**Tethered camera rover for pit and cliff trials**

**Who and why**
- A lunar exploration team wants pictures from steep pits that its larger rover can't enter.
- This is the pre-flight model, for field and cliff trials in air. The flight rover, with its radiator and lander mount, is another project.

**Volume and cost**
- 3 a year.
- Aim: 6,000 euros each for parts and making. Any set-up cost is spread over one year's three.

**Size and mass**
- At most 500 mm long, 250 mm wide and 180 mm high.
- At most 2.0 kg, ready to run.

**On the ground**
- At least 0.08 m/s on the level.
- Climbs 20 degrees of loose sand.
- Its body clears stones 30 mm high.
- Survives a 100 mm fall, wheels first, onto a hard floor.

**On the line**
- Lowers itself 30 m from a passive anchor and climbs back up; the climb takes at most 45 minutes.
- Takes 100 N on the line.
- Hangs still without power.
- A slack line must not tangle inside.

**Camera and radio**
- One forward camera that also looks down the pit during the descent. Allowance for the camera and its mounting: 50 g.
- Commands and pictures go by 920 MHz radio.

**Power**
- 4 hours on a charge at an average of 10 W.
- Recharges from the site's 24 V adapter without being opened.
- A person outside can cut all power by hand.

**Environment**
- Outdoors, 5 to 30 °C, dry sand and dust.

---

## What the pit asks of 2 kg

The rover weighs 2.0 × 9.81 = 19.6 N.

- **Slope:** 19.6 × sin 20° = 6.7 N, plus about 3.9 N for soft sand (a fifth of the weight). On an 80 mm wheel radius that is 10.6 × 0.08 / 2 = 0.42 N m a wheel.
- **Fall:** if a wheel gives about 3.5 mm, the peak is 2 × 19.6 × 103.5 / 3.5 / 2 = 580 N a wheel. This is an estimate.
- **Line:** 100 N at a full spool of 25 mm radius is 2.5 N m, held at rest.

## Two wheels need a third foot

| Choice | Taken | Rejected, and why |
|---|---|---|
| Balance | rigid tail | Four wheels: two more gearmotors alone add 262 g. Self-balancing: it falls when power is cut. |
| Winch's place | in the tail's end | In the body: motors and cells fill it, and the line would not leave from the far end. |
| Wheel motors | before and behind the axle | End to end: 2 × 72 = 144 mm, with 76 mm between the side frames. |
| Winding | wild, in layers | Single layer, even on a 50 mm core: 195 turns × 0.6 = 117 mm wide, in a 33 mm drum. |
| Holding | self-locking worm | Spur gears with a brake: more mass and another part to fail. |

The tail ends in an 80 mm drum, 313 mm behind the axle. It is both the foot and the winch's housing. The line leaves at its far end, so the rover hangs nose down and the fixed camera looks into the pit. A pan head isn't needed.

The price is balance. The centre of mass lies about 51 mm behind the axle, so the tail carries 51 / 310 = 16% of the weight.

Wheels of 160 mm leave 39 mm under the stern, where the nose-up body is lowest. Wheels of 140 mm would leave 31 mm, with nothing spare for sinking.

## Wheel drives

Each 4 W brushless motor has a 189:1 gearhead and an 18:36 spur pair, so 378:1. At 50% efficiency, 0.5 N m takes 0.5 / (378 × 0.5) = 2.6 mN m from the motor. The current limit allows 1.2 N m. At 12 rpm the rover makes 0.1 m/s.

The gear is a hollow spindle between two bearings 14.7 mm apart, and the wheel shaft plugs into it. In the fall the outer bearing takes 580 × 50.5 / 14.7 = 2.0 kN and the inner 1.4 kN, against static ratings of about 2.2 and 1.6 kN. The 10 mm shaft bends most where it leaves the gear: 580 × 32.3 / 98 mm³ = 190 MPa, which suits hardened 420 stainless.

At peak torque the mesh pushes with 1.2 / 0.0144 / cos 20° = 89 N. The pinion's outer end therefore runs in a bearing of its own, so that the gearhead doesn't carry this alone.

The wheel is sprung by six slanted spokes that pass 21 mm aside of the axle and meet the rim between grousers.

## A winch that holds, slips and overruns

A 25:1 motor turns a one-start worm on 48 teeth, 1,200:1 in all. At 30% efficiency the rated 1.2 N m takes 3.3 mN m and pulls 1.2 / 0.025 = 48 N on a full spool. That is over twice the rover's weight.

- **Hold:** the lead angle is 4.8 degrees. The worm locks while friction stays above 0.083 × cos 20° = 0.08.
- **Slip:** a tolerance ring slips at 3.2 N m ±15%. Its lowest value, 2.7 N m, still holds the 2.5 N m. Its highest puts 3.68 / 0.0117 = 315 N on the nearly empty spool's line, which is rated 600 N.
- **Overrun:** a roller clutch lets the sleeve turn on when the line goes slack, and a felt holds the spool. No line is pushed off.
- **Capacity:** 31 m of 0.6 mm line at 55% fill builds to 25 mm radius, under rims of 26.5 mm. A guard closes round both flanges with a gap of 0.2 mm, a third of the line.

The worm has its own ball bearings and a thrust bearing. A slotted coupling passes torque only, so the worm's thrust never reaches the gearhead.

## A metal frame inside nylon shells

A milled frame of two side frames and two crossmembers carries drives, battery, boards and tail. The shells enclose it, and carry only light parts such as the bezel, switch, sockets and antenna. Each M3 screw through nylon bears on a metal sleeve or post.

Foam gaskets, PTFE lip seals, a felt round the line and a membrane vent keep dust out.

## Three a year: what gets made how

Moulds for laminate or injection moulding would fall on three rovers, so the cost aim points to sintered nylon. It needs no tooling, and allows undercuts, bosses and 2 mm walls in one piece. It asks for 0.3 to 0.5 mm of play where parts enter.

| Pieces | Material | Process |
|---|---|---|
| Shells, tail arm, drum cover, wheels, cell holders | PA12 | powder sintering |
| Side frames, crossmembers, gear covers, winch frame | 7075-T6 | milling |
| Hubs, spool, tether eye, tail posts | 7075-T6 | turning, some milling |
| Bezel, seal retainers, worm spacer; tie tube | 6061-T6 | turning; sawing |
| Floor and electronics plates, camera mount, wheel rings | 5052-H32 | laser cutting |
| Wheel shafts | stainless 420 | turning, milling, hardening, grinding |
| Drive caps, worm coupling, pinions | stainless 303 | turning, milling; pinions hobbed |
| Gears | brass C360 | turning, broaching, hobbing |
| Worm; spool sleeve | 16MnCr5; 100Cr6 | turning, hardening, grinding; the worm also milled and polished |
| Spool axle, eye roller | phosphor bronze | turning |
| Spool guard | acetal | turning, milling |
| Gaskets; felts; motor rests | foam; felt; silicone | laser cutting |
| Power and driver boards | FR4 | etching, reflow |

One side frame serves both sides, turned over. Motors, bearings, clutch, throated worm wheel, cells, computer, radio and camera are bought.

## Leads and power

Four 18650 cells give 4 × 3.6 × 2.9 = 41.8 Wh. Fuse, switch and a pull-out arming plug stand in series, so pulling the plug cuts every rail. A charger on the power board takes 24 V from the rear jack.

Motor leads rise through open notches in the electronics plate. The winch's lead runs inside the tail's tie tube. No wire crosses a moving joint.

## Building and opening it

1. Close each gearbox and run it on the bench.
2. Join the frame, lower it into the lower shell, then plug in the wheel shafts and seals.
3. Build the winch on its frame, slide it in through the drum's hatch, and screw on the tail through its side windows.
4. Fit lens and bezel, battery, electronics plate, gasket and lid.
5. Fit wheels, drive caps and antenna.

The battery lies under the electronics plate, so changing it means lifting the boards.

## Verdicts

| Target | Verdict |
|---|---|
| Size | Met: about 439 × 226 × 160 mm, over eye and end screws |
| 2.0 kg | To be tested: estimated 1.98 kg, almost no margin |
| 0.08 m/s | Met: 0.1 m/s |
| 20 degrees of sand | Torque met, 0.42 of 0.5 N m. Grip probably missed: with the centre of mass at axle height the tail takes (18.4 × 51 + 6.7 × 80) / 310 = 4.8 N, so the wheels need 10.6 / 13.6 = 0.78, and loose sand gives about 0.6 to 0.7. Weight must move from the tail toward the axle, or the grousers deepen; then to be tested |
| 30 mm stones | Met: 39 mm under the body; the tail behind it drags over |
| 100 mm fall | To be tested: the rim is estimated close to the nylon's strength, and the wheel bearings reach about 90% of their static ratings |
| 30 m, 45 minutes | Time met: 260 turns × 8 s = 35 minutes for the climb. Room for the line to be tested: at 48% fill it reaches the rims, and the spool would have to widen |
| 100 N | To be tested: the ring holds it, but worm-tooth pressure is an estimate |
| Hangs without power | To be tested with vibration |
| Slack line | To be tested: there is no level wind |
| Camera, 50 g | Met: module and lens 15 g, mount and bezel about 10 g |
| Radio | 920 MHz module fitted; range to be tested |
| 4 hours at 10 W | 41.8 / 10 = 4.2 h with new cells; to be tested. Ageing by 4% uses that up, so cells above 2.9 Ah, also rated to 75 °C, must be found |
| 24 V charging, hand cut-off | Cut-off met, by plug or switch; charging to be tested |
| 5 to 30 °C | Missed in full sun; met in the shade, by estimate. At the full 10 W the frame is estimated 35 K above still air, so 30 + 35 = 65 °C. Cells with a limit of 60 °C would miss that by 5 K, so these are rated to 75 °C. Before release, a white aluminium deck joined to the frame must replace the nylon one, and a test in full sun must show the frame within 75 − 30 = 45 K of the air. The deck's heat path to the frame, its dust seal and its thickness have to be worked out, and it may use up the last 20 g of the mass limit. The model still has the nylon deck |
| Dust | To be tested |
| 6,000 euros | Not costed; served by sintered nylon and the shared side frame. Parts, making and a third of the set-up are still to be priced |

One more limit: the weight holds the tail down with only 19.6 × 0.051 = 1.0 N m. Backing at more than rated torque lifts it. The driver must therefore limit reverse to less than 0.5 N m a wheel; its present limit is 1.2 N m. Any weight moved toward the axle for grip lowers the safe reverse torque further.

design.py (build123d, millimetres) builds the pieces and their assembly, and ends with product, the parts list, where each made piece names the folder of its shop programs. Its other words: bodies: what moves as one, the first standing still; joins: how the copies of a body hold; joints: a tree, each at 0 in the pose drawn; holds_by: the pair that keeps a setting, or hand, or load; couples: gears, screws, belts and cables; rolls: how it runs on the floor; cables: drawn only; order: each copy with the way it comes from, and how far; show: about six seconds of the product at work; along: threaded on before the wire is fixed; yearly: how many are made in a year; spec: the ratings, loads, sizes and flows of such a product; drives: what moves each axis; tools: tool points with their payload. Part 1 of 3:

FILE: design.py
"""Two-wheeled tethered lunar micro rover.

The chassis is laid out about the middle of the axle: x along the axle, y toward the tail, z toward the deck.
Left and right are as seen from the front.
"""
import functools
import math

from build123d import *

# ---------------------------------------------------------------- wheels
WHEEL_R = 80                 # over the grousers' crown
TRACK = 184
WHEEL_W = 32
CROWN = 1                    # of rim and grouser tips
RIM_R, RIM_T = 69.5, 3.5     # in the middle of the crown
GROUSERS, GROUSER_T = 18, 2
SPOKES, SPOKE_W, SPOKE_T = 6, 3.5, 10
SPOKE_ASIDE, SPOKE_AT = 21, 30   # each spoke passes the axle this far aside, so that the wheel springs, and meets the rim between two grousers
DISH = 3                     # the spokes meet the rim this far inboard of the hub
WEB_R, WEB_T, WINDOW_CORNER = 24.5, 5, 2.5
WHEEL_TURN = (90, 77)        # left and right: where the shaft's flat points

# ---------------------------------------------------------------- shells
HALF_W, NOSE, STERN = 70, -62, 96
NOSE_R, STERN_R = 43, 32     # corners in plan
DECK, LEDGE, BELLY = 36, 13, -31
WALL = 2
PLAY = 0.3                   # round a printed piece
SLIP = 0.5                   # on a size where another piece enters a printed one
END_FLOAT = 0.15             # of a shaft between its bearings
SHOULDER, SHOULDER_R = 11, (7, 7)
CHINE, CHINE_R = 13, (14, 7)
LIP_H, LIP_IN = 7.5, 2 * WALL + PLAY + WALL      # overlap of the shells
GASKET_T, GASKET_SQUEEZE = 2, 0.6                # closed-cell foam
BROW_R, BROW_FOOT, BROW_BLEND, BROW_EDGE, BROW_L = 30, 22, 15, 2.5, 12
DISH_R, DISH_DEEP = 27.5, 3
RING_R, RING_OUT = 22.5, 1
SHELL_SCREW_X, PAD_D, PAD_T, SEAT_D = 35.5, 9, 2.5, 7
LIMITER_D, LIMITER_BORE, LIMITER_HEAD, LIMITER_LIP = 4.5, 3.2, 6.5, 0.5   # metal sleeves take the M3 screws' force through nylon
PANEL_X, PANEL_Y, NICHE_W, NICHE_Z = 55, 83, 15.5, (-16.5, 11)   # rear panels, with room for a box spanner on each nut
PANEL_Z = (4.5, -8)
PANEL_THREADS, KEY_FLAT = (6.35, 8, 6, 7), 0.5                   # SMA bulkhead 1/4-36, charge jack, switch, arming jack; all in D-holes
VENT_ANGLE, VENT_D, VENT_HOLE, VENT_SEAT = 28, 6, 3, 0.6         # on the nose's right corner, at the axle's height

# ---------------------------------------------------------------- camera
BEZEL_D, BEZEL_T, BEZEL_BORE, BEZEL_PCD = 39, 2.5, 22.6, 33
NOSE_IN, INSERT_DEEP = -53.5, 5                  # inner face of the nose; the inserts' holes are blind
LENS_D, LENS_HOLE = 22, 16
LENS_CORD, LENS_GROOVE = 2.5, (26, 3.2)          # O-ring round the lens, squeezed 20%
CAMERA_W, CAMERA_HOLES, MOUNT_T, MOUNT_WINDOW = 26, 21, 3, 15.6
ANTENNA_L, ANTENNA_D, ANTENNA_KNOB, ANTENNA_TILT = 110, 3.2, 5.4, 5

# ---------------------------------------------------------------- tail
DRUM_Y, DRUM_R, DRUM_W, DRUM_EDGE = 313, 40, 33, 11
NECK_Y, NECK_RUN = 262, 50                       # the drum blends into the neck this far ahead of its axis
SEAM_ROW, SEAM_W, SEAM_DEEP = 4, 0.6, 0.4        # round each shoulder of the drum
TAIL_H, ROOT_W, TAIL_T, TAIL_EDGE, ROOT_T = 34, 68, 3, 2, 4
GASKET_FITTED = GASKET_T - GASKET_SQUEEZE
ROOT_Y = STERN + GASKET_FITTED
ROOT_HOLES, EAR_Y, EAR_W, EAR_H = (64, 14), 105, 10, 24          # the root's screws stand in the side windows
POST_D, POST_NECK, POST_PILOT = 8, 5, 2
TOP_WINDOW = ((110, 16.6), (255, 2.9))           # y and half width at each end
BULKHEAD_Y, BULKHEAD_T = 228, 6                  # behind it the top window is blind, over the winch
SIDE_WINDOWS = ((EAR_Y, 150), (162, 224))        # the front one
SIDE_WINDOW_H = 23
NECK_SCREW, NECK_SEAT, NECK_GRIP = (11.5, 274.5), 17, 4
TUBE_D, TUBE_BORE, TUBE_SEAT = 10, 8, 4
GROMMET_D, GROMMET_BARB, GROMMET_LIP, LEAD_D = 11, 9.2, 1.2, 2   # shuts the stern wall round the winch's lead
ROOM_R, ROOM_EDGE, ROOM_H, ROOM_SIDE = 37, 10, 26.4, 14.5        # the winch's room
HATCH_R, HATCH_L, HATCH_LOW, HATCH_T, HATCH_LAP, HATCH_SEAT = 28.5, 79, 26.3, 2.5, 2, 1.2   # in the drum's left side
HATCH_SCREW, HATCH_BOSS = (75.5, -9.7), 6.4                      # forward and upward from the spool's axis
HATCH_PLUG, HATCH_BEVEL = 0.8, 0.9                               # the cover is thicker inside its gasket
HATCH_IN = GASKET_FITTED - HATCH_SEAT - HATCH_PLUG               # the cover's inner face, out from the drum's side
EYE_Y, EYE_D, EYE_T, EYE_BORE, EYE_BOSS, EYE_ROOM = 352, 13, 8, 5, 15, 7
EYE_SLOT, EYE_FLOOR, EYE_ROUND = 4.2, 1, 1                       # for the roller
EYE_BEND, EYE_GROOVE, EYE_GROOVE_DEEP = 2, 2, 0.1                # a line that is pulled upward bends on this radius, in a round groove
SHANK_D, SHANK_L, SHANK_FLAT = 11, 3.5, 0.6
ROLLER_D, ROLLER_W, ROLLER_GROOVE, ROLLER_AT, ROLLER_PIN = 8, 4, 1, 5.3, 2
WIPER_D, WIPER_SEAT, WIPER_SLIT, WIPER_REACH, FELT_T = 8, 2.5, 0.2, 2.2, 2
PITCH = math.degrees(math.asin((WHEEL_R - DRUM_R) / DRUM_Y))     # nose up, with the drum on the ground

# ---------------------------------------------------------------- winch: x along the worm, z from the drum's closed side
# The worm turns the wheel, the wheel the sleeve through a tolerance ring, and the sleeve the spool through a roller clutch.
# The ring slips at 3.2 N m, so that a jerk puts 130 N on the line at a full spool and 270 N at its core.
# The clutch overruns when the line is slack, and a felt then holds the spool: no line is pushed off it.
WORM_MODULE, WORM_D, WORM_WHEEL_Z, WORM_BACKLASH, WORM_TILT = 0.6, 7.2, 48, 0.06, 18   # 4.8 degrees of lead: it locks itself
WORM_LEAD, WORM_WHEEL_R = math.pi * WORM_MODULE, WORM_MODULE * WORM_WHEEL_Z / 2
WORM_CENTRES = WORM_D / 2 + WORM_WHEEL_R
WORM_WHEEL_T, WORM_WHEEL_D, WORM_WHEEL_BORE = 5, 30.6, 21
WORM_BEARING, THRUST_BEARING, CLUTCH = (4, 9, 2.5), (3, 8, 3.5), (10, 14, 12)   # 618/4, F3-8M, HF1012: bore, outside, width
WORM_L, WORM_NECK, WORM_SHOULDER, WORM_TAIL, WORM_NOSE = 10, 5.4, 8, -13, 15.9
WORM_SEAT = WORM_SHOULDER + WORM_BEARING[2] + END_FLOAT          # the bearings' bore ends so far each side of the mesh
THRUST_AT = -WORM_SEAT - 0.25                                    # the loaded line pushes the worm aft, onto this face
THRUST_FLOOR, THRUST_SEAT = THRUST_AT - THRUST_BEARING[2], THRUST_BEARING[1] + 0.2
WORM_TANG, WORM_TANG_L, WORM_SHAFT = 2, 3.5, 3
COUPLING_D, COUPLING_AT, COUPLING_L, COUPLING_PLAY, COUPLING_SCREW = 7, 12.7, 9, 0.1, 6.3
SPACER_D, SPACER_BORE = 9.4, 7.8
WINCH_MOTOR_D, WINCH_MOTOR_L, WINCH_MOTOR_AT, WINCH_SHAFT_L = 16, 46, 26, 5.6
WINCH_NOSE, WINCH_NOSE_PITCH, WINCH_NOSE_L = 10, 0.5, 4
LEAD_ASIDE = 4.8                                                 # the lead leaves the motor's tail so far left of its axis, and so far below
WORM_AT = WINCH_MOTOR_D / 2 + PLAY
HOUSING_HALF, HOUSING_WALL, WINCH_T, WINCH_CORNER = 5.8, 1.2, 5.5, 3.2   # round the worm; walls and floor; the arm to the neck; inside corners
WINCH_H = WORM_AT + HOUSING_HALF
CHAMBER_D, AXLE_BOSS, AXLE_BOSS_H = 31.4, 10, 9                  # the wheel's room, packed with fluorinated grease
NECK_LUG_W, NECK_LUG_H = 7, 8
AXLE_D, AXLE_COLLAR, AXLE_COLLAR_T, AXLE_PEG, AXLE_CLIP, AXLE_TAP, AXLE_PILOT = 6, 9, 0.8, 2, 5.7, 6, 1.6
AXLE_END = ROOM_SIDE + DRUM_W / 2 + HATCH_IN
SLEEVE_D, SLEEVE_HUB, SLEEVE_SHOULDER, SLEEVE_LIP, SLEEVE_WALL = CLUTCH[0], 19, 22.6, 0.8, 1.2
SLEEVE_AT, WORM_WHEEL_AT = AXLE_BOSS_H + AXLE_COLLAR_T, WORM_AT - WORM_WHEEL_T / 2
# 31 m of line, wound wild at 55% fill, builds to SPOOL_FULL; at 48% it would reach the rims. The last metre stays on as 14 dead turns.
TETHER_D, TETHER_L = 0.6, 30000
SPOOL_CORE, SPOOL_FULL, SPOOL_R, SPOOL_W = 11, 25, 26.5, 10
SPOOL_T, SPOOL_RIM, SPOOL_FLAT, SPOOL_ROOT = 2, 1.2, 13, 1.5     # flanges: thick out to that radius, then tapered to the rim
SPOOL_HUB_D, SPOOL_HUB, SPOOL_RECESS, SPOOL_BUSH, SPOOL_LIP = 18, 4.9, 12.5, 2, 2.1
SPOOL_AT, SPOOL_L = SLEEVE_AT + SLEEVE_WALL + 0.2, SPOOL_HUB + SPOOL_W + 2 * SPOOL_T
WASHER_AT, WASHER_D, WASHER_T = SPOOL_AT + SPOOL_BUSH + CLUTCH[2] + SPOOL_LIP, 12, 0.5
CLAMP_R, CLAMP_SEAT, CLAMP_DEEP, CLAMP_TAP, LINE_HOLE = 9.2, 4.2, 1.8, 5, 1.5
SHROUD_GAP, SHROUD_WALL, SHROUD_FLOOR, SHROUD_H, SHROUD_SPIGOT = 0.2, 1.5, 1.7, 15.8, 1.5   # the gap round the flanges is a third of the line
SHROUD_WINDOW, SHROUD_PCD, SHROUD_TAP, SHROUD_EAR = (17, 9, 2.5), 38, 5.2, 4.4
DRAG_D, DRAG_BORE, DRAG_SQUEEZE = 24, 18, 0.3                    # the felt, which also shuts the grease in
LINE_AT = SPOOL_AT + SPOOL_HUB + SPOOL_T + SPOOL_W / 2
TETHER_X = ROOM_SIDE - LINE_AT

# ---------------------------------------------------------------- frame
FRAME_IN, FRAME_T, FRAME_H = 38, 6, 38
FRAME_OUT = FRAME_IN + FRAME_T
FRAME_MID = FRAME_IN + FRAME_T / 2
FRAME_FRONT, FRAME_REAR = -43, 80
FRAME_WINDOW = (54, 20, 22, 4)                   # y, length, height, corner
END_SCREW_Z, END_TAP = 8, 6.5
FLOOR_SCREW_Y, PLATE_SCREW_Y, EDGE_TAP = 30, 75, 5.5
RADIO_HOLES = (39.5, 68.5)
CROSS_T, CROSS_H, CROSS_HALF, CROSS_BEVEL = 8, 30, 44.5, 1.2
CROSS_SEAT, CROSS_SEAT_W = 3.5, 6.5              # sunk seats of the frame screws
CROSS_WINDOW = (24.5, 13, 18, 3.5)               # x, width, height, corner
CROSS_NOTCH = 8                                  # for the winch's lead, open upward
HORN_W, HORN_TIP, HORN_HOLE, HORN_ROOT = 8, 2, 2.5, 3.5
FRONT_HORNS, REAR_HORNS = (30.5, -26), (29, -24)  # heights of the slanted shell screws
DOWEL_DEEP = 4.5                                 # blind on both sides, so that no dowel can walk out
DOWEL_SLIP = 2.03                                # the gear cover slides onto the side frame's dowels
FLOOR_T, FLOOR_Y, FLOOR_WINDOW = 2, (-40, 38.4), (26, 56, 4)
PLATE_T, PLATE_HALF, PLATE_Y = 1.5, 46, (-41, 79.5)

# ---------------------------------------------------------------- drive: stations along the axle
MODULE, GEAR_Z, PINION_Z, BACKLASH = 0.8, 36, 18, 0.06
CENTRES = MODULE * (GEAR_Z + PINION_Z) / 2
MOTOR_D, GEARHEAD_L, MOTOR_L, ENCODER_L = 22, 36, 26, 10
MOTOR_PILOT, MOTOR_PCD, MOTOR_SHAFT, MOTOR_SHAFT_L, MOTOR_SEAT = 10, 17, 4, 17.5, 3
INNER_BEARING, OUTER_BEARING, PINION_BEARING = (17, 26, 5), (15, 28, 7), (6, 10, 3)   # 6803, 6902, MR106: bore, outside, width; seats H7
TIGHT, PINION_TIGHT = 0.012, 0.008               # m5 journals
GEAR_FACE, GEAR_L, GEAR_SHOULDERS, NOSE_L = 6, 8.7, (19.5, 18.5), 0.5   # the gear is a hollow spindle between its bearings
GEAR_START, HEX, HEX_END = 37.8, 7, 45
PINION_L, PINION_FACE, PINION_HUB, PINION_SHOULDER = 11.8, 6.5, 11, 7.2
SET_SCREW_AT = 9.25                              # from the side frame
FLAT = 0.5
COVER_T, COVER_BOSS, BOSS_D, BOSS_LEAD = 10.5, 19, 33, 1
PINION_BOSS, PINION_BOSS_D, BOSS_BLEND = 17, 15, 4.5
COVER_OUTLINE = ((-21.5, -18.5), (20, -18.5), (33, -7), (33, 7), (20, 18.5), (-21.5, 18.5))
COVER_CORNER, COVER_ROOM = 5, 1
COVER_HOLES, COVER_DOWEL = (27, 29), (18.5, 12)
BOSS_X = FRAME_OUT + COVER_BOSS
OUTER_BEARING_X = FRAME_OUT + GEAR_L
RETAINER_SPIGOT, SPIGOT_L, RETAINER_D, RETAINER_FLANGE, RETAINER_T = 15, 2, 23, 27, 1.2
RETAINER_PCD, RETAINER_NOSE, RETAINER_BORE = 19.5, 13, 10.5
RETAINER_X = BOSS_X - SPIGOT_L
RETAINER_FACE = HALF_W + GASKET_FITTED + RETAINER_T
SEAL_D, SEAL_W = 13, 2.5
CLIP_D, CLIP_T = 6, 0.7
SHAFT_X, SHAFT_END, SHAFT_D, HUB_BORE = 35.5, 107.7, 10, 8
CLIP_X = GEAR_START - END_FLOAT
TANG, TANG_L, END_DEEP = 6, 4.5, 9
REST_X, REST_T, REST_W, REST_FOOT, REST_GRIP = 20, 5, 29, 14, 0.4   # a soft rest round each motor's tail
LEAD_OUT = GEARHEAD_L + MOTOR_L + ENCODER_L / 2 - FRAME_IN          # where its leads leave it, upward

# ---------------------------------------------------------------- hub
HUB_X, HUB_END, HUB_D = 75.5, 105.5, 20
HUB_RECESS_D, HUB_RECESS = 13.6, 3               # labyrinth over the retainer's nose
FLANGE_X, FLANGE_T, FLANGE_D, FLANGE_PCD = 88, 5, 42, 32
WEB_X = FLANGE_X + FLANGE_T
RING_T = 2
CAP_T, CAP_PCD, CAP_SCREWS, CAP_TAP = 2.5, 15, 6, 6.5
CAP_SLOT, CAP_PILOT, CAP_PILOT_L = (TANG + 0.08, 8.4, 1.6), 11, 1.5
LEAD = 0.3                                       # lead-in chamfers

# ---------------------------------------------------------------- battery
CELL_D, CELL_L, CELL_PITCH = 18.4, 65, 19.6      # 18650
CELL_BORE = CELL_D + PLAY
PACK_Y, PACK_Z, HOLDER_W, HOLDER_L, HOLDER_END = 59.2, -7, 40.8, 9, 1.2
BUTTON_L, BUTTON_HOLE = 1.2, 8               # a ring in the holder bears on each can's shoulder, and covers its rim
CELL_WAYS = (-1, 1, -1, 1)                   # where the buttons point
STRAP_W, STRAP_T = 8, 0.2
LUG_X, LUG_W = 24, 8
TOE_X, TOE_Y, TOE_W, TOE_T, PEG_D = 27, 35.3, 7, 3, 2.8
GUARD_SIZE, GUARD_BOSS = (62, 26, 1), 1.6        # protection board
FILM_SIZE = (66, 28, 0.13)                       # insulates it from the electronics plate

# ---------------------------------------------------------------- electronics
BOARD_T, BOARD_CORNER, STANDOFF_L, STANDOFF_D = 1.6, 1.5, 5, 4.2
BOARD_Z = FRAME_H / 2 + STANDOFF_L
BOARDS = {  # y of the middle, size, hole pattern
    "computer": (-24, (65, 30), (58, 23)),
    "driver": (16, (84, 44), (46, 37)),
    "power": (64, (74, 30), (46, 23)),
}
CONNECTORS = {  # side-entry JST series: pitch, width over the pitch, depth, height
    "XH": (2.5, 4.9, 7, 6.1), "PH": (2, 5.9, 6, 5.5), "GH": (1.25, 4.5, 4.1, 4.2), "SH": (1, 3, 4.25, 2.9)}
PLUG_OUT = 3
SOCKETS = {  # board, series, poles, mouth on the board, the way it faces
    "battery": ("power", "XH", 4, (0, -14), -90),
    "switch": ("power", "XH", 2, (36, -3), 0),
    "charge": ("power", "PH", 2, (-36, 8.5), 180),
    "supply out": ("power", "PH", 5, (-36, -5.5), 180),
    "supply in": ("driver", "PH", 5, (-41, 13.5), 180),
    "right sensors": ("driver", "GH", 8, (-41, -2), 180),
    "right phases": ("driver", "PH", 3, (-41, -15.4), 180),
    "left sensors": ("driver", "GH", 8, (41, 12), 0),
    "left phases": ("driver", "PH", 3, (41, -2), 0),
    "host": ("driver", "GH", 4, (41, -14), 0),
    "winch": ("driver", "SH", 6, (13, 21), 90),
}
LEAD_WINDOW, RIBBON_NOTCH = (43, 14, 14), (18, 3)  # in the electronics plate: y, width, length; width, depth
LEAD_NOTCH = (8, 15)                               # open at its edge, over each motor's tail: width, depth
RADIO_GAP = 3

ON = (Align.CENTER, Align.CENTER, Align.MIN)
UNDER = (Align.CENTER, Align.CENTER, Align.MAX)
CUT = Mode.SUBTRACT
THREAD_PITCH = {2: 0.4, 2.5: 0.45, 3: 0.5, 4: 0.7}
CLEARANCE = {2: 2.4, 2.5: 2.9, 3: 3.4}


# ================================================================ features
def polar(radius, angle):
    return radius * math.cos(math.radians(angle)), radius * math.sin(math.radians(angle))


def bolt_circle(pcd, count, start=0):
    return [polar(pcd / 2, start + 360 * k / count) for k in range(count)]


def corners(width, height):
    return [(i * width / 2, j * height / 2) for i, j in ((-1, -1), (1, -1), (1, 1), (-1, 1))]


def facing(at, way):
    """A place whose z points the given way."""
    return Plane(at, z_dir=way).location


def drill_depth(d, depth):
    """Full-diameter depth of the core hole under a blind thread."""
    return depth + 3 * THREAD_PITCH[d]


def tapped(d, depth):
    """A blind tapped hole, down from the current locations."""
    Cylinder(d / 2, depth, align=UNDER, mode=CUT)
    Cylinder((d - THREAD_PITCH[d]) / 2, drill_depth(d, depth), align=UNDER, mode=CUT)


def bored(d, depth, lead=0):
    """A hole down from the current locations, with its lead-in."""
    Cylinder(d / 2, depth, align=UNDER, mode=CUT)
    if lead:
        Cone(d / 2, d / 2 + lead, lead, align=UNDER, mode=CUT)


def half_section(points):
    """The (radius, z) outline of a round piece."""
    with BuildSketch(Plane.XZ) as section:
        Polygon(*points, align=None)
    return section.sketch


# ================================================================ shells
def plan(inset, z):
    """The body's outline seen from above, drawn in by inset."""
    with BuildSketch(Plane.XY.offset(z)) as outline:
        with Locations((0, (NOSE + STERN) / 2)):
            Rectangle(2 * (HALF_W - inset), STERN - NOSE - 2 * inset)
        fillet(outline.vertices().group_by(Axis.Y)[0], NOSE_R - inset)
        fillet(outline.vertices().group_by(Axis.Y)[-1], STERN_R - inset)
    return outline.sketch


def hull(inset, closed, shoulder, radii, wall=0):
    """Half of the body, from the ledge to the deck or the belly; with a wall, the room inside it."""
    way = 1 if closed > LEDGE else -1
    closed -= way * wall
    shoulder -= wall * (2 - math.sqrt(2))
    with BuildPart() as half:
        extrude(plan(inset + wall, LEDGE), closed - LEDGE, dir=(0, 0, 1))
        chamfer(half.edges().filter_by_position(Axis.Z, closed - 0.01, closed + 0.01), shoulder)
        for z, radius in zip((closed - way * shoulder, closed), radii):
            fillet(half.edges().filter_by_position(Axis.Z, z - 0.01, z + 0.01), radius - wall)
    return half.part


def nose_plane(y):
    return Plane.XZ.offset(-y)


def shell_screws(side):
    """The seats of the four slanted screws of the upper (1) or the lower (-1) shell."""
    places = []
    for end, face, horns in ((-1, FRAME_FRONT, FRONT_HORNS), (1, FRAME_REAR, REAR_HORNS)):
        way = Vector(0, end, side).normalized()
        for x in (-SHELL_SCREW_X, SHELL_SCREW_X):
            horn = Vector(x, face + end * (CROSS_T - HORN_HOLE), horns[side < 0])
            places.append(facing(horn + way * PAD_T, way))
    return places


def screw_pads(side):
    """Pads on the frame's horns, with the limiters' holes and spot faces."""
    with Locations(*shell_screws(side)):
        with Locations((0, 0, -PAD_T)):
            Cylinder(PAD_D / 2, PAD_T - 1, align=ON)
        Cylinder(SEAT_D / 2, WALL, align=ON, mode=CUT)
        bored(LIMITER_D, PAD_T)


def brow():
    """The swelling of the upper shell over the lens."""
    rise = BROW_FOOT + BROW_BLEND
    foot = math.sqrt((BROW_R + BROW_BLEND) ** 2 - rise ** 2)
    x, z = (v * BROW_R / (BROW_R + BROW_BLEND) for v in (foot, rise))
    with BuildPart() as swelling:
        with BuildSketch(nose_plane(NOSE + WALL)):
            with BuildLine():
                RadiusArc((foot, BROW_FOOT), (x, z), BROW_BLEND)
                ThreePointArc((x, z), (0, BROW_R), (-x, z))
                RadiusArc((-x, z), (-foot, BROW_FOOT), BROW_BLEND)
                Polyline((-foot, BROW_FOOT), (-foot, LEDGE), (foot, LEDGE), (foot, BROW_FOOT))
            make_face()
        extrude(amount=-BROW_L)
        fillet(swelling.faces().sort_by(Axis.Y)[0].edges().filter_by(GeomType.CIRCLE), BROW_EDGE)
    return swelling.part


def chin():
    """The swelling of the lower shell under the lens."""
    with BuildPart() as swelling:
        with Locations(nose_plane(NOSE)):
            Cylinder(BROW_R, BROW_L + WALL, align=UNDER)
        fillet(swelling.faces().sort_by(Axis.Y)[0].edges(), BROW_EDGE)
        split(bisect_by=Plane.XY, keep=Keep.BOTTOM)
    return swelling.part


def lens_dish():
    with Locations(nose_plane(NOSE)):
        Cone(RING_R + PLAY, DISH_R, DISH_DEEP, align=UNDER, mode=CUT)


def make_upper_shell():
    seat = LEDGE + LIP_H + GASKET_FITTED
    with BuildPart() as shell:
        add(hull(WALL, DECK, SHOULDER, SHOULDER_R))
        add(brow())
        add(hull(WALL, DECK, SHOULDER, SHOULDER_R, WALL), mode=CUT)
        extrude(plan(WALL + 1.5, seat) - plan(LIP_IN, seat), WALL, dir=(0, 0, 1))  # gasket seat
        lens_dish()
        with Locations(nose_plane(NOSE + 2 * WALL + PLAY / 2)):
            Cylinder(RING_R + PLAY, 2 * WALL, align=ON, mode=CUT)
        screw_pads(1)
    return shell.part


def make_lower_shell():
    bezel_seat = NOSE + BEZEL_T
    low, high = NICHE_Z
    with BuildPart() as shell:
        add(hull(0, BELLY, CHINE, CHINE_R))
        add(chin())
        add(hull(0, BELLY, CHINE, CHINE_R, WALL), mode=CUT)
        # ledge, and the lip that the upper shell laps
        extrude(plan(1, LEDGE) - plan(LIP_IN, LEDGE), WALL, dir=(0, 0, -1))
        extrude(plan(LIP_IN - WALL, LEDGE) - plan(LIP_IN, LEDGE), LIP_H, dir=(0, 0, 1))
        # nose: dish, ring, seats of bezel and O-ring
        with BuildSketch(nose_plane(NOSE + WALL)):
            Circle(DISH_R - 1)
            split(bisect_by=Plane.XZ.offset(-LEDGE + 1))
        extrude(amount=-(DISH_DEEP))
        lens_dish()
        with Locations(nose_plane(NOSE - RING_OUT)):
            Cylinder(RING_R, RING_OUT + 2 * WALL, align=UNDER)
            Cylinder(RING_R - WALL, NOSE_IN - NOSE + RING_OUT, align=UNDER)
            bored(BEZEL_D + 2 * 0.2, BEZEL_T + RING_OUT)
        fillet(shell.faces().sort_by(Axis.Y)[0].edges(), RING_OUT)
        with Locations(nose_plane(bezel_seat)):
            bored(*LENS_GROOVE)
            bored(LENS_D + 2 * PLAY, NOSE_IN - bezel_seat)
            with Locations(*bolt_circle(BEZEL_PCD, 4, 45)):
                bored(3, INSERT_DEEP)
        # the seal retainers, the tail's posts and the winch's lead pass clear of the wall
        with Locations(*[drive * Pos(0, 0, HALF_W) for drive in DRIVES]):
            bored(RETAINER_D + 2 * SLIP, HALF_W - BOSS_X)
        with Locations(facing((0, STERN, 0), (0, 1, 0))):
            bored(TUBE_BORE, WALL)
        with Locations(*[facing((x, STERN, z), (0, 1, 0)) for x, z in corners(*ROOT_HOLES)]):
            bored(POST_D + 2 * SLIP, STERN - FRAME_REAR - CROSS_T)
        # sunk panels for antenna, switch and sockets
        with BuildPart(mode=Mode.PRIVATE) as backing:
            with Locations(*[(x, PANEL_Y - WALL, low - WALL) for x in (-PANEL_X, PANEL_X)]):
                Box(NICHE_W + 2 * WALL, STERN - PANEL_Y + WALL, high - low + WALL + 1, align=(Align.CENTER, Align.MIN, Align.MIN))
            add(hull(0, BELLY, CHINE, CHINE_R, WALL / 2), mode=Mode.INTERSECT)
        add(backing.part)
        with BuildSketch(nose_plane(PANEL_Y)):
            with Locations(*[(x, (low + high) / 2) for x in (-PANEL_X, PANEL_X)]):
                RectangleRounded(NICHE_W, high - low, 3)
        extrude(amount=PANEL_Y - STERN, mode=CUT)
        for place, d in zip(PANELS, PANEL_THREADS):
            with BuildSketch(Plane(place)):
                Circle((d + PLAY) / 2)
                with Locations((0, (d + PLAY) / 2 - KEY_FLAT)):
                    Rectangle(d, d, align=(Align.CENTER, Align.MIN), mode=CUT)
            extrude(amount=-WALL, mode=CUT)
        with Locations(VENT):
            bored(VENT_D + SLIP, VENT_SEAT)
            bored(VENT_HOLE, 2 * WALL)
        screw_pads(-1)
    return shell.part


def make_gasket():
    with BuildPart() as gasket:
        extrude(plan(LIP_IN - WALL, 0) - plan(LIP_IN, 0), GASKET_T, dir=(0, 0, 1))
    return gasket.part


def make_axle_gasket():
    with BuildPart() as gasket:
        Cylinder(RETAINER_FLANGE / 2, GASKET_T, align=ON)
        Cylinder(RETAINER_D / 2, GASKET_T, align=ON, mode=CUT)
    return gasket.part


def make_tail_gasket():
    with BuildPart() as gasket:
        with BuildSketch():
            RectangleRounded(ROOT_HOLES[0] + POST_D + 4, EAR_H + 2, 4)
            Circle((GROMMET_D + SLIP) / 2, mode=CUT)
            with Locations(*corners(*ROOT_HOLES)):
                Circle(POST_D / 2, mode=CUT)
        extrude(amount=GASKET_T)
    return gasket.part


BEZEL_SECTION = [(BEZEL_BORE / 2, 0), (BEZEL_D / 2 - LEAD, 0), (BEZEL_D / 2, LEAD), (BEZEL_D / 2, BEZEL_T - LEAD),
                 (BEZEL_D / 2 - LEAD, BEZEL_T), (BEZEL_BORE / 2 + 0.5, BEZEL_T), (BEZEL_BORE / 2, BEZEL_T - 0.5)]
SUNK_M2 = 4.6  # countersink for ISO 10642 M2


def make_bezel():
    with BuildPart() as bezel:
        revolve(half_section(BEZEL_SECTION))
        with Locations(*[(x, y, BEZEL_T) for x, y in bolt_circle(BEZEL_PCD, 4, 45)]):
            bored(CLEARANCE[2], BEZEL_T, (SUNK_M2 - CLEARANCE[2]) / 2)
    return bezel.part


def camera_mount_outline():
    with BuildSketch() as outline:
        RectangleRounded(CAMERA_W + 3, CAMERA_W + 3, 3)
        RectangleRounded(MOUNT_WINDOW, MOUNT_WINDOW, 2, mode=CUT)
        with Locations(*corners(CAMERA_HOLES, CAMERA_HOLES)):
            Circle(1.5, mode=CUT)
    return outline.sketch


def make_camera_mount():
    with BuildPart() as mount:
        extrude(camera_mount_outline(), MOUNT_T)
    return mount.part


# ================================================================ tail
def drum_section(x, radius, half):
    """The drum's outline at x: a round that blends into a neck of that half height."""
    blend = (NECK_RUN ** 2 - radius ** 2 + half ** 2) / (2 * (radius - half))
    y, z = DRUM_Y - NECK_RUN * radius / (radius + blend), (half + blend) * radius / (radius + blend)
    with BuildSketch(Plane.YZ.offset(x)) as section:
        with BuildLine():
            Line((NECK_Y, -half), (DRUM_Y - NECK_RUN, -half))
            RadiusArc((DRUM_Y - NECK_RUN, -half), (y, -z), blend)
            ThreePointArc((y, -z), (DRUM_Y + radius, 0), (y, z))
            RadiusArc((y, z), (DRUM_Y - NECK_RUN, half), blend)
            Polyline((DRUM_Y - NECK_RUN, half), (NECK_Y, half), (NECK_Y, -half))
        make_face()
    return section.sketch


DRUM_ROWS = [  # x, radius, half height of the neck
    (0, DRUM_R, 17), (4, 39.9, 17), (7.5, 39.3, 17), (10.6, 38, 17), (13.2, 35.8, 17), (15.1, 33, 16.8), (16.2, 30.6, 16), (DRUM_W / 2, DRUM_R - DRUM_EDGE, 15)]
NECK_LUG_X, NECK_LUG_TOP = DRUM_Y - NECK_SCREW[1], NECK_SEAT - NECK_GRIP
HATCH_SCREWS = [(0, 0), HATCH_SCREW]


def keyhole(grow=0):
    """The way in to the winch, round the spool and along the motor; x is forward from the spool's axis."""
    half, tilt = ROOM_H / 2, math.radians(WORM_TILT)
    low = HATCH_LOW / math.cos(tilt)
    with BuildSketch() as outline:
        Circle(HATCH_R)
        Polygon((0, -low), ((low - half) / math.tan(tilt), -half), (HATCH_L, -half), (HATCH_L, half), (0, half), align=None)
        fillet(outline.vertices().group_by(Axis.X)[-1], 4)
        if grow:
            offset(amount=grow)
    return outline.sketch


def drum_seams():
    """From each neck screw round the drum's shoulder."""
    x, radius, half = DRUM_ROWS[SEAM_ROW]
    with BuildPart() as seams:
        for s in (-1, 1):
            extrude(drum_section(s * x, radius + WALL, half + WALL) - drum_section(s * x, radius - SEAM_DEEP, half - SEAM_DEEP), SEAM_W / 2, both=True)
        split(bisect_by=nose_plane(NECK_SCREW[1]), keep=Keep.BOTTOM)
    return seams.part


def shank_section(play=0):
    """The flat keeps the eye's roller square to the spool."""
    with BuildSketch() as section:
        Circle((SHANK_D + play) / 2)
        with Locations((0, (SHANK_D + play) / 2 - SHANK_FLAT)):
            Rectangle(SHANK_D, SHANK_D, align=(Align.CENTER, Align.MIN), mode=CUT)
    return section.sketch


def make_tail_arm():
    """The girder and the drum at its end, which houses the winch."""
    root, neck, ledge = ROOT_W / 2, DRUM_W / 2, HATCH_SEAT + WALL
    half = lambda y: root + (neck - root) * (y - STERN) / (NECK_Y - STERN)
    taper = lambda front, rear, wall: [(s * (half(y) - wall), y) for s, y in ((-1, front), (1, front), (1, rear), (-1, rear))]
    rows = [(-x, r, h) for x, r, h in DRUM_ROWS[:0:-1]] + DRUM_ROWS
    (y0, w0), (y1, w1) = TOP_WINDOW
    with BuildPart() as arm:
        with BuildSketch():
            Polygon(*taper(ROOT_Y, NECK_Y, 0), align=None)
        extrude(amount=TAIL_H / 2, both=True)
        fillet(arm.edges().filter_by(lambda e: e.length > ROOT_W + 1), TAIL_EDGE)
        with BuildSketch():
            Polygon(*taper(ROOT_Y + ROOT_T, BULKHEAD_Y, TAIL_T), align=None)
        extrude(amount=TAIL_H / 2 - TAIL_T, both=True, mode=CUT)
        with BuildPart(mode=Mode.PRIVATE) as opening:
            with BuildSketch() as window:
                Polygon((-w0, y0), (w0, y0), (w1, y1), (-w1, y1), align=None)
                fillet(window.vertices().group_by(Axis.Y)[0], 5)
                fillet(window.vertices().group_by(Axis.Y)[-1], 2)
            extrude(amount=TAIL_H, both=True)
            with Locations((0, BULKHEAD_Y, 0)):
                Box(ROOT_W, DRUM_R, ROOM_H + 2 * WALL, align=(Align.CENTER, Align.MIN, Align.CENTER), mode=CUT)
        add(opening.part, mode=CUT)
        with BuildSketch(Plane.YZ):
            for start, end in SIDE_WINDOWS:
                with Locations(((start + end) / 2, 0)):
                    RectangleRounded(end - start, SIDE_WINDOW_H, 6)
            with Locations((EAR_Y, 0)):
                Rectangle(EAR_W, SIDE_WINDOW_H, align=(Align.MIN, Align.CENTER))
        extrude(amount=ROOT_W, both=True, mode=CUT)
        # ears on the posts, and the tube's seats
        with BuildSketch(nose_plane(ROOT_Y)):
            with Locations(*[(s * ROOT_HOLES[0] / 2, 0) for s in (-1, 1)]):
                RectangleRounded(EAR_W, EAR_H, 2)
        extrude(amount=ROOT_Y - EAR_Y)
        with Locations(*[facing((x, EAR_Y, z), (0, 1, 0)) for x, z in corners(*ROOT_HOLES)]):
            bored(POST_NECK + SLIP, EAR_Y - ROOT_Y)
        with Locations(facing((0, ROOT_Y, 0), (0, -1, 0))):
            bored(TUBE_D + PLAY, TUBE_L, 0.6)
            bored(TUBE_BORE, BULKHEAD_Y + BULKHEAD_T - ROOT_Y)
        with Locations(facing((0, BULKHEAD_Y, 0), (0, -1, 0))):
            bored(TUBE_D + PLAY, TUBE_SEAT, 0.6)
        loft([drum_section(*row) for row in rows])
        add(drum_seams(), mode=CUT)
        # the winch's room, with the eye's boss, the gasket's seat, the peg under the winch's axle and the boss of the cover's front screw
        with BuildPart(mode=Mode.PRIVATE) as room:
            with Locations(HATCH * Pos(0, 0, -ledge)):
                Cylinder(ROOM_R, neck + ROOM_SIDE - ledge, align=UNDER)
            fillet(room.edges().filter_by(GeomType.CIRCLE), ROOM_EDGE)
            extrude(HATCH * keyhole(), neck + ROOM_SIDE, dir=(1, 0, 0))
            with Locations(EYE):
                Cylinder(EYE_BOSS / 2, SHANK_L, align=UNDER, mode=CUT)
        with Locations(EYE):
            Cylinder(EYE_BOSS / 2, EYE_Y - DRUM_Y - HATCH_R, align=UNDER)
        add(room.part, mode=CUT)
        extrude(HATCH * Pos(0, 0, -HATCH_SEAT) * keyhole(HATCH_LAP + PLAY), 3 * HATCH_T, dir=(-1, 0, 0), mode=CUT)
        with Locations(WINCH):
            Cone((AXLE_D - PLAY) / 2, (AXLE_D - PLAY) / 2 - LEAD / 2, AXLE_PEG, align=ON)
        with BuildSketch(Plane(HATCH).offset(-HATCH_SEAT)):
            with Locations(HATCH_SCREW):
                Circle(HATCH_BOSS / 2)
                Rectangle(HATCH_BOSS / 2 + 1, HATCH_BOSS / 2 + 1, align=(Align.MIN, Align.MAX))
        extrude(amount=-INSERT_DEEP)
        with Locations(HATCH * Pos(*HATCH_SCREW, HATCH_IN)):
            Cylinder(HATCH_BOSS / 2, GASKET_FITTED, align=UNDER)
            bored(3, INSERT_DEEP)
        with Locations(EYE):
            Cylinder(EYE_BOSS / 2, WALL, align=ON, mode=CUT)
        extrude(EYE * shank_section(PLAY), EYE_ROOM, dir=(0, -1, 0), mode=CUT)
        with Locations(*NECK_SEATS):
            Cylinder(SEAT_D / 2, DRUM_R - NECK_SEAT, align=ON, mode=CUT)
            bored(LIMITER_D, NECK_GRIP)
    return arm.part


def make_drum_cover():
    """Shuts the hatch and carries the axle's free end. It is screwed hard on the axle and on the front boss, which set the gasket's squeeze. z is outward."""
    lug = NECK_SCREW[0] - DRUM_W / 2
    with BuildPart() as cover:
        extrude(Pos(0, 0, HATCH_IN) * keyhole(-PLAY), HATCH_PLUG, dir=(0, 0, 1))
        extrude(Pos(0, 0, HATCH_IN + HATCH_PLUG) * keyhole(HATCH_LAP), HATCH_T - HATCH_PLUG, dir=(0, 0, 1))
        chamfer(cover.faces().sort_by(Axis.Z)[-1].edges(), HATCH_BEVEL)
        with Locations((0, 0, HATCH_IN)):
            Cylinder(SPOOL_RECESS / 2 - 1, AXLE_PILOT, align=UNDER)
        with Locations(facing((0, 0, HATCH_IN - AXLE_PILOT), (0, 0, -1))):
            bored(AXLE_D + PLAY, AXLE_PILOT, LEAD)
        with Locations(*[(*at, HATCH_IN + HATCH_T) for at in HATCH_SCREWS]):
            bored(CLEARANCE[2], HATCH_T, (SUNK_M2 - CLEARANCE[2]) / 2)
        with Locations((NECK_LUG_X, NECK_LUG_TOP, HATCH_IN + HATCH_PLUG)):
            Box(NECK_LUG_W + 1, NECK_LUG_H, HATCH_IN + HATCH_PLUG - lug + (NECK_LUG_W + 1) / 2, align=(Align.CENTER, Align.MAX, Align.MAX))
        with Locations(facing((NECK_LUG_X, NECK_LUG_TOP, lug), (0, 1, 0))):
            bored(4, NECK_LUG_H - 1)
    return cover.part


def make_hatch_gasket():
    with BuildPart() as gasket:
        extrude(keyhole(HATCH_LAP) - keyhole(), GASKET_T, dir=(0, 0, 1))
    return gasket.part


TUBE_L = BULKHEAD_Y + TUBE_SEAT - ROOT_Y


def make_tie_tube():
    """Bonded into root and bulkhead; the winch's lead runs in it."""
    with BuildPart() as tube:
        Cylinder(TUBE_D / 2, TUBE_L, align=ON)
        Cylinder(TUBE_BORE / 2, TUBE_L, align=ON, mode=CUT)
    return tube.part


def post_section():
    """z from the rear crossmember's face."""
    neck, body, shoulder, end = POST_NECK / 2 - 0.02, POST_D / 2, ROOT_Y - FRAME_REAR - CROSS_T, EAR_Y - FRAME_REAR - CROSS_T
    return [(neck - LEAD, -POST_PILOT), (neck, LEAD - POST_PILOT), (neck, 0), (body - LEAD, 0), (body, LEAD), (body, shoulder), (neck, shoulder), (neck, end - LEAD), (neck - LEAD, end)]


def make_tail_post():
    """Stands on the rear crossmember and is bonded in the tail's ear: its screw clamps only metal."""
    outside = post_section()
    with BuildPart() as post:
        revolve(half_section(outside + [(LIMITER_BORE / 2, outside[-1][1]), (LIMITER_BORE / 2, -POST_PILOT)]))
    return post.part


EYE_SECTION = [(SHANK_D / 2 - LEAD, -SHANK_L), (SHANK_D / 2, LEAD - SHANK_L), (SHANK_D / 2, 0), (EYE_D / 2, 0), (EYE_D / 2, EYE_T - 0.8), (EYE_D / 2 - 0.8, EYE_T), (0, EYE_T), (0, -SHANK_L)]
EYE_PIN = ((EYE_D / 2, 0, ROLLER_AT), (1, 0, 0))
EYE_GROOVE_AT = EYE_BORE / 2 - EYE_GROOVE + EYE_GROOVE_DEEP, EYE_FLOOR + EYE_GROOVE - EYE_GROOVE_DEEP  # its middle: y in the bore, z over the slot's floor
ROLLER_BORE, ROLLER_LINE = ROLLER_PIN + 0.04, ROLLER_D / 2 - ROLLER_GROOVE + TETHER_D / 2


def make_tether_eye():
    """The line leaves the drum through its wiper, and runs over the roller between its cheeks. z is aft, y up."""
    with BuildPart() as eye:
        revolve(half_section(EYE_SECTION))
        with BuildSketch():
            Circle(EYE_D / 2)
            add(shank_section(), mode=CUT)
        extrude(amount=-SHANK_L, mode=CUT)
        with Locations(facing((0, 0, -SHANK_L), (0, 0, -1))):
            bored(WIPER_D, WIPER_SEAT)
            bored(EYE_BORE, SHANK_L + EYE_FLOOR)
        with BuildSketch(Plane.XZ) as slot:
            with Locations((0, EYE_T)):
                Rectangle(EYE_SLOT, EYE_T - EYE_FLOOR, align=(Align.CENTER, Align.MAX))
                Rectangle(EYE_D, 1, align=(Align.CENTER, Align.MIN))
            fillet(slot.vertices().filter_by(lambda v: abs(v.X) < EYE_SLOT and v.Y > EYE_FLOOR + 1), EYE_ROUND)
        extrude(amount=EYE_D, both=True, mode=CUT)
        # on a pit's floor the line rises off the roller, into this groove
        y, z = EYE_GROOVE_AT
        with BuildLine(Plane.YZ):
            FilletPolyline((y, -SHANK_L), (y, z), (EYE_D, z), radius=EYE_BEND + EYE_GROOVE)
        with BuildSketch(Plane.XY.offset(-SHANK_L)):
            with Locations((0, y)):
                Circle(EYE_GROOVE)
        sweep(mode=CUT)
        with Locations(facing(*EYE_PIN)):
            bored(ROLLER_BORE, EYE_D)
    return eye.part


def make_eye_roller():
    """It lies under the line, which is bent that way both by the spool and by a cliff's lip."""
    with BuildPart() as roller:
        with BuildSketch(Plane.XZ):
            with Locations((ROLLER_BORE / 2, 0)):
                Rectangle((ROLLER_D - ROLLER_BORE) / 2, ROLLER_W, align=(Align.MIN, Align.CENTER))
            with Locations((ROLLER_D / 2, 0)):
                Circle(ROLLER_GROOVE, mode=CUT)
        revolve()
    return roller.part


def make_line_wiper():
    """Its slit is narrower than the line, which rises in it as the spool empties."""
    with BuildPart() as wiper:
        with BuildSketch():
            Circle(WIPER_D / 2)
            with Locations((0, WIPER_REACH)):
                Rectangle(WIPER_SLIT, WIPER_D, align=(Align.CENTER, Align.MAX), mode=CUT)
        extrude(amount=FELT_T)
    return wiper.part


# ================================================================ winch
def level(x, y):
    """A place given forward and upward from the spool's axis, in the winch's tilted coordinates."""
    return polar(math.hypot(x, y), math.degrees(math.atan2(y, x)) - WORM_TILT)


WINCH_TAP = ((*level(NECK_LUG_X, NECK_LUG_TOP), ROOM_SIDE - NECK_SCREW[0]), (*level(0, 1), 0))
WINCH_ARM = [level(x, NECK_LUG_TOP - y) for x, y in ((0, 0), (0, NECK_LUG_H), (NECK_LUG_X + NECK_LUG_W / 2, NECK_LUG_H), (NECK_LUG_X + NECK_LUG_W / 2, 0))]
SHROUD_HOLES = bolt_circle(SHROUD_PCD, 3, 90)
WINCH_CORE, NOSE_AT = WINCH_NOSE - WINCH_NOSE_PITCH, WINCH_MOTOR_AT - WINCH_NOSE_L


def winch_frame_outline(arm=True):
    """The walls round wheel and worm, the ears for the guard's screws, and the arm to the neck screw."""
    back = THRUST_FLOOR - HOUSING_WALL
    with BuildSketch() as outline:
        with Locations(((back + WINCH_MOTOR_AT) / 2, -WORM_CENTRES)):
            Rectangle(WINCH_MOTOR_AT - back, 2 * HOUSING_HALF)
        fillet(outline.vertices().group_by(Axis.X)[0].sort_by(Axis.Y)[0], 2)
        Circle(CHAMBER_D / 2 + HOUSING_WALL)
        with Locations(*SHROUD_HOLES):
            Circle(SHROUD_EAR / 2)
        if arm:
            Polygon(*WINCH_ARM, align=None)
    with BuildSketch() as rounded:
        add(Face(outline.face().outer_wire().offset_2d(WINCH_CORNER).offset_2d(-WINCH_CORNER)))
    return rounded.sketch


def make_winch_frame():
    """A closed gearbox, of which the spool's guard is the lid."""
    with BuildPart() as frame:
        extrude(winch_frame_outline(), WINCH_T, dir=(0, 0, 1))
        extrude(winch_frame_outline(arm=False), WINCH_H, dir=(0, 0, 1))
        with Locations((0, 0, WINCH_H)):
            bored(CHAMBER_D, WINCH_H - HOUSING_WALL, LEAD)
            with Locations(*SHROUD_HOLES):
                tapped(2, SHROUD_TAP)
        Cylinder(AXLE_BOSS / 2, AXLE_BOSS_H, align=ON)
        with Locations((0, 0, AXLE_BOSS_H)):
            bored(AXLE_D, AXLE_BOSS_H, LEAD)
        with Locations(WORM * Pos(0, 0, WINCH_MOTOR_AT)):
            bored(WINCH_NOSE, WINCH_NOSE_L + 1)  # M10 x 0.5
            for d, floor in ((WINCH_CORE, WORM_SEAT), (WORM_BEARING[1], -WORM_SEAT), (THRUST_SEAT, THRUST_FLOOR)):
                bored(d, WINCH_MOTOR_AT - floor)
        with Locations(facing(*WINCH_TAP)):
            bored(3, NECK_LUG_H)
    return frame.part

def axle_section():
    seat, r, collar, groove, foot = AXLE_D / 2 + 0.01, AXLE_D / 2 - 0.015, AXLE_COLLAR / 2, WASHER_AT + WASHER_T, AXLE_PEG + 0.2
    return [(0, foot), (seat - LEAD, foot), (seat, foot + LEAD), (seat, AXLE_BOSS_H), (collar, AXLE_BOSS_H), (collar, SLEEVE_AT), (r, SLEEVE_AT),
            (r, groove), (AXLE_CLIP / 2, groove), (AXLE_CLIP / 2, groove + CLIP_T + 0.1), (r, groove + CLIP_T + 0.1), (r, AXLE_END - LEAD), (r - LEAD, AXLE_END), (0, AXLE_END)]


def make_spool_axle():
    """The plain bearing of the hardened sleeve."""
    with BuildPart() as axle:
        revolve(half_section(axle_section()))
        with Locations((0, 0, AXLE_END)):
            tapped(2, AXLE_TAP)
    return axle.part


WORM_TIP, WORM_ROOT = WORM_D / 2 + WORM_MODULE, WORM_D / 2 - 1.25 * WORM_MODULE
WORM_JOURNAL, WORM_PIVOT = WORM_BEARING[0] - 0.002, THRUST_BEARING[0] - 0.03  # h5, a push fit, as such thin rings want
WORM_SCREW = ((COUPLING_D / 2, 0, COUPLING_SCREW), (1, 0, 0))


def worm_gap(radius):
    """The width of the worm's groove at that radius."""
    return WORM_LEAD / 2 + WORM_BACKLASH + 2 * (radius - WORM_D / 2) * math.tan(math.radians(20))


def worm_section(stock=0):
    """z toward the motor, from the middle of the mesh; stock is left on the pivot and the two journals, for grinding."""
    pivot, journal, neck, nose, half = WORM_PIVOT / 2 + stock, WORM_JOURNAL / 2 + stock, WORM_NECK / 2, WORM_BEARING[0] / 2 - 0.05, WORM_L / 2
    return [(0, WORM_TAIL), (pivot - LEAD - stock, WORM_TAIL), (pivot, WORM_TAIL + LEAD + stock), (pivot, THRUST_AT), (journal - 0.1 - stock, THRUST_AT), (journal, THRUST_AT + 0.1 + stock),
            (journal, -WORM_SHOULDER), (neck, -WORM_SHOULDER), (neck, -half), (WORM_TIP, (WORM_TIP - neck) / 2 - half), (WORM_TIP, half), (neck, half), (neck, WORM_SHOULDER),
            (journal, WORM_SHOULDER), (journal, WORM_SEAT), (nose, WORM_SEAT + LEAD), (nose, WORM_NOSE - LEAD), (nose - LEAD, WORM_NOSE), (0, WORM_NOSE)]


def make_worm():
    """One start, right hand, case-hardened and polished. It stands in bearings of its own, and its tang floats in the motor's coupling."""
    outer, turns = WORM_TIP + 0.2, math.ceil(WORM_L / 2 / WORM_LEAD) + 1
    with BuildPart() as worm:
        revolve(half_section(worm_section()))
        with BuildPart(mode=Mode.PRIVATE) as groove:
            add(sweep(half_section([(r, s * worm_gap(r) / 2) for r, s in ((WORM_ROOT, -1), (outer, -1), (outer, 1), (WORM_ROOT, 1))]),
                      Edge.make_helix(WORM_LEAD, WORM_LEAD, WORM_D / 2), is_frenet=True, mode=Mode.PRIVATE))
        for k in range(-turns, turns):
            with Locations((0, 0, k * WORM_LEAD)):
                add(groove.part, mode=CUT)
        with Locations(*[(0, s * WORM_TANG, WORM_NOSE) for s in (-1, 1)]):
            Box(WORM_NECK, WORM_TANG, WORM_TANG_L, align=UNDER, mode=CUT)
    return worm.part


def make_worm_coupling():
    """On the gearhead's flatted shaft. Its slot passes torque only, and leaves the worm's end 0.3 of room."""
    with BuildPart() as coupling:
        Cylinder(COUPLING_D / 2, COUPLING_L, align=ON)
        with Locations((0, 0, COUPLING_L)):
            bored(WORM_SHAFT, COUPLING_L, LEAD)
        Box(COUPLING_D, WORM_TANG + COUPLING_PLAY, WORM_TANG_L, align=ON, mode=CUT)
        with Locations(facing(*WORM_SCREW)):
            bored(2, COUPLING_D / 2)
    return coupling.part


SPACER_L = NOSE_AT - WORM_SEAT - 0.1


def make_worm_spacer():
    """Keeps the front bearing in. It stops on the step of the bore, so that the motor's thread can't load the worm."""
    with BuildPart() as spacer:
        Cylinder(SPACER_D / 2, SPACER_L, align=ON)
        Cylinder(SPACER_BORE / 2, SPACER_L, align=ON, mode=CUT)
    return spacer.part


SLEEVE_JOURNAL, SLEEVE_END = SLEEVE_D - 0.005, WASHER_AT - END_FLOAT


def sleeve_section(stock=0):
    """From its free end; stock is left on journal, hub and bore, for grinding. The mesh presses the wheel on the hub's shoulder."""
    journal, hub, shoulder, bore = SLEEVE_JOURNAL / 2 + stock, SLEEVE_HUB / 2 + stock, SLEEVE_SHOULDER / 2, AXLE_D / 2 - stock
    web, foot, dish = SLEEVE_AT + SLEEVE_WALL, WORM_WHEEL_AT - SLEEVE_LIP, SLEEVE_HUB / 2 - SLEEVE_WALL
    outside = [(journal - LEAD - stock, SLEEVE_END), (journal, SLEEVE_END - LEAD - stock), (journal, web), (hub - 0.2 - stock, web), (hub, web - 0.2 - stock), (hub, WORM_WHEEL_AT), (shoulder, WORM_WHEEL_AT), (shoulder, foot)]
    return outside, [(dish, foot), (dish, SLEEVE_AT), (bore + LEAD + stock, SLEEVE_AT), (bore, SLEEVE_AT + LEAD + stock), (bore, SLEEVE_END)]


def make_spool_sleeve():
    """Its dished hub carries the worm wheel, and its journal is the roller clutch's race."""
    outside, inside = sleeve_section()
    with BuildPart() as sleeve:
        revolve(half_section(outside + inside))
    return sleeve.part


SPOOL_GROOVE = SPOOL_HUB + SPOOL_T, SPOOL_L - SPOOL_T
CLAMP_AT, LINE_END_AT = (CLAMP_R, 0), (SPOOL_CORE + LINE_HOLE / 2, 0)


def spool_section():
    """From the hub's end."""
    hub, seat, bore, recess, (z0, z1) = SPOOL_HUB_D / 2, CLUTCH[1] / 2, SLEEVE_D / 2 + 0.015, SPOOL_RECESS / 2, SPOOL_GROOVE
    stop, lip = SPOOL_BUSH + CLUTCH[2], WASHER_AT - SPOOL_AT
    outside = [(hub - LEAD, 0), (hub, LEAD), (hub, SPOOL_HUB), (SPOOL_FLAT, SPOOL_HUB), (SPOOL_R, z0 - SPOOL_RIM), (SPOOL_R, z0), (SPOOL_CORE, z0),
               (SPOOL_CORE, z1), (SPOOL_R, z1), (SPOOL_R, z1 + SPOOL_RIM), (SPOOL_FLAT, SPOOL_L)]
    return outside, [(recess, SPOOL_L), (recess, lip), (bore, lip), (bore, stop), (seat, stop), (seat, LEAD), (seat + LEAD, 0)]


def make_spool():
    """The line is spliced round its core; the tail comes up through the outer flange and is clamped under a screw."""
    outside, inside = spool_section()
    with BuildPart() as spool:
        revolve(half_section(outside + inside))
        fillet(spool.edges().filter_by(GeomType.CIRCLE).filter_by(lambda e: abs(e.radius - SPOOL_CORE) < 1e-6), SPOOL_ROOT)
        with Locations((*LINE_END_AT, SPOOL_L)):
            bored(LINE_HOLE, SPOOL_T + SPOOL_ROOT)
        with Locations((*CLAMP_AT, SPOOL_L)):
            bored(CLAMP_SEAT, CLAMP_DEEP)
        with Locations((*CLAMP_AT, SPOOL_L - CLAMP_DEEP)):
            tapped(2, CLAMP_TAP)
    return spool.part


SHROUD_R = SPOOL_R + SHROUD_GAP + SHROUD_WALL
DRAG_AT = SPOOL_AT + SPOOL_HUB + DRAG_SQUEEZE - FELT_T


def guard_section():
    """z from the frame's top."""
    spigot, room, bore, seat = CHAMBER_D / 2 - 0.02, SHROUD_R - SHROUD_WALL, SPOOL_HUB_D / 2 + PLAY, DRAG_AT - WINCH_H
    outside = [(spigot - LEAD, -SHROUD_SPIGOT), (spigot, LEAD - SHROUD_SPIGOT), (spigot, 0), (SHROUD_R - LEAD, 0), (SHROUD_R, LEAD), (SHROUD_R, SHROUD_H)]
    return outside, [(room + LEAD, SHROUD_H), (room, SHROUD_H - LEAD), (room, SHROUD_FLOOR), (DRAG_D / 2, SHROUD_FLOOR), (DRAG_D / 2, seat), (bore, seat), (bore, -SHROUD_SPIGOT)]


def guard_window():
    """Faces the eye, between the flanges."""
    with BuildSketch(Plane.YZ.offset(-SHROUD_R)) as window:
        with Locations((0, LINE_AT - WINCH_H)):
            RectangleRounded(*SHROUD_WINDOW)
    return window.sketch


def make_spool_guard():
    """A cup that is piloted in the frame and closes round both flanges, so that no turn can leave the spool or reach the worm."""
    outside, inside = guard_section()
    with BuildPart() as guard:
        revolve(half_section(outside + inside))
        extrude(guard_window(), 3 * SHROUD_WALL, mode=CUT)
        with Locations(*[(x, y, SHROUD_FLOOR) for x, y in SHROUD_HOLES]):
            bored(CLEARANCE[2], SHROUD_FLOOR, (SUNK_M2 - CLEARANCE[2]) / 2)
    return guard.part


def make_drag_felt():
    with BuildPart() as felt:
        Cylinder(DRAG_D / 2, FELT_T, align=ON)
        Cylinder(DRAG_BORE / 2, FELT_T, align=ON, mode=CUT)
    return felt.part


# ================================================================ wheels
WHEEL_HOLES = bolt_circle(FLANGE_PCD, 4, 45)
CAP_HOLES = bolt_circle(CAP_PCD, CAP_SCREWS)


def make_wheel():
    """About its middle plane, z outward."""
    w, web = WHEEL_W / 2, WEB_X - TRACK / 2
    bore, hub, inside, face = (HUB_D + PLAY) / 2, FLANGE_D / 2 + SLIP, RIM_R - RIM_T, web + WEB_T
    root, back = inside + RIM_T / 4, face - SPOKE_T
    with BuildPart() as wheel:
        revolve(half_section([(bore + 0.5, web), (hub, web), (hub, back), (WEB_R, back), (root, back - DISH), (root, face - DISH), (WEB_R, face), (bore, face), (bore, web + 0.5)]))
        with BuildSketch() as windows:
            Circle(root - RIM_T / 8)
            Circle(WEB_R, mode=CUT)
            with PolarLocations(0, SPOKES, SPOKE_AT - math.degrees(math.asin(SPOKE_ASIDE / root))):
                with Locations((0, SPOKE_ASIDE)):
                    Rectangle(RIM_R, SPOKE_W, align=(Align.MIN, Align.CENTER), mode=CUT)
            fillet(windows.vertices(), WINDOW_CORNER)
        extrude(amount=w, both=True, mode=CUT)
        with BuildSketch(Plane.XZ):
            with BuildLine():
                ThreePointArc((RIM_R - CROWN, -w), (RIM_R, 0), (RIM_R - CROWN, w))
                Polyline((RIM_R - CROWN, w), (inside, w), (inside, -w), (RIM_R - CROWN, -w))
            make_face()
        revolve()
        with BuildSketch(Plane.XZ, mode=Mode.PRIVATE) as blade:
            with BuildLine():
                ThreePointArc((WHEEL_R - CROWN, -w), (WHEEL_R, 0), (WHEEL_R - CROWN, w))
                Polyline((WHEEL_R - CROWN, w), (root + RIM_T / 8, w), (root + RIM_T / 8, -w), (WHEEL_R - CROWN, -w))
            make_face()
        grouser = extrude(blade.sketch, GROUSER_T / 2, both=True, mode=Mode.PRIVATE)
        with PolarLocations(0, GROUSERS):
            add(grouser)
        with Locations(*WHEEL_HOLES):
            Cylinder(LIMITER_D / 2, WHEEL_W, mode=CUT)
    return wheel.part


def hub_section():
    r, flange, bore, recess = HUB_D / 2, FLANGE_D / 2, HUB_BORE / 2, HUB_RECESS_D / 2
    f0, f1, end = FLANGE_X - HUB_X, WEB_X - HUB_X, HUB_END - HUB_X
    outside = [(r - 0.5, 0), (r, 0.5), (r, f0), (flange - LEAD, f0), (flange, f0 + LEAD), (flange, f1 - LEAD), (flange - LEAD, f1),
               (r, f1), (r, end - 0.5), (r - 0.5, end)]
    pilot, floor = CAP_PILOT / 2, end - CAP_PILOT_L - 0.2
    inside = [(pilot + LEAD, end), (pilot, end - LEAD), (pilot, floor), (bore, floor), (bore, HUB_RECESS + LEAD), (bore + LEAD, HUB_RECESS), (recess, HUB_RECESS), (recess, LEAD), (recess + LEAD, 0)]
    return outside, inside
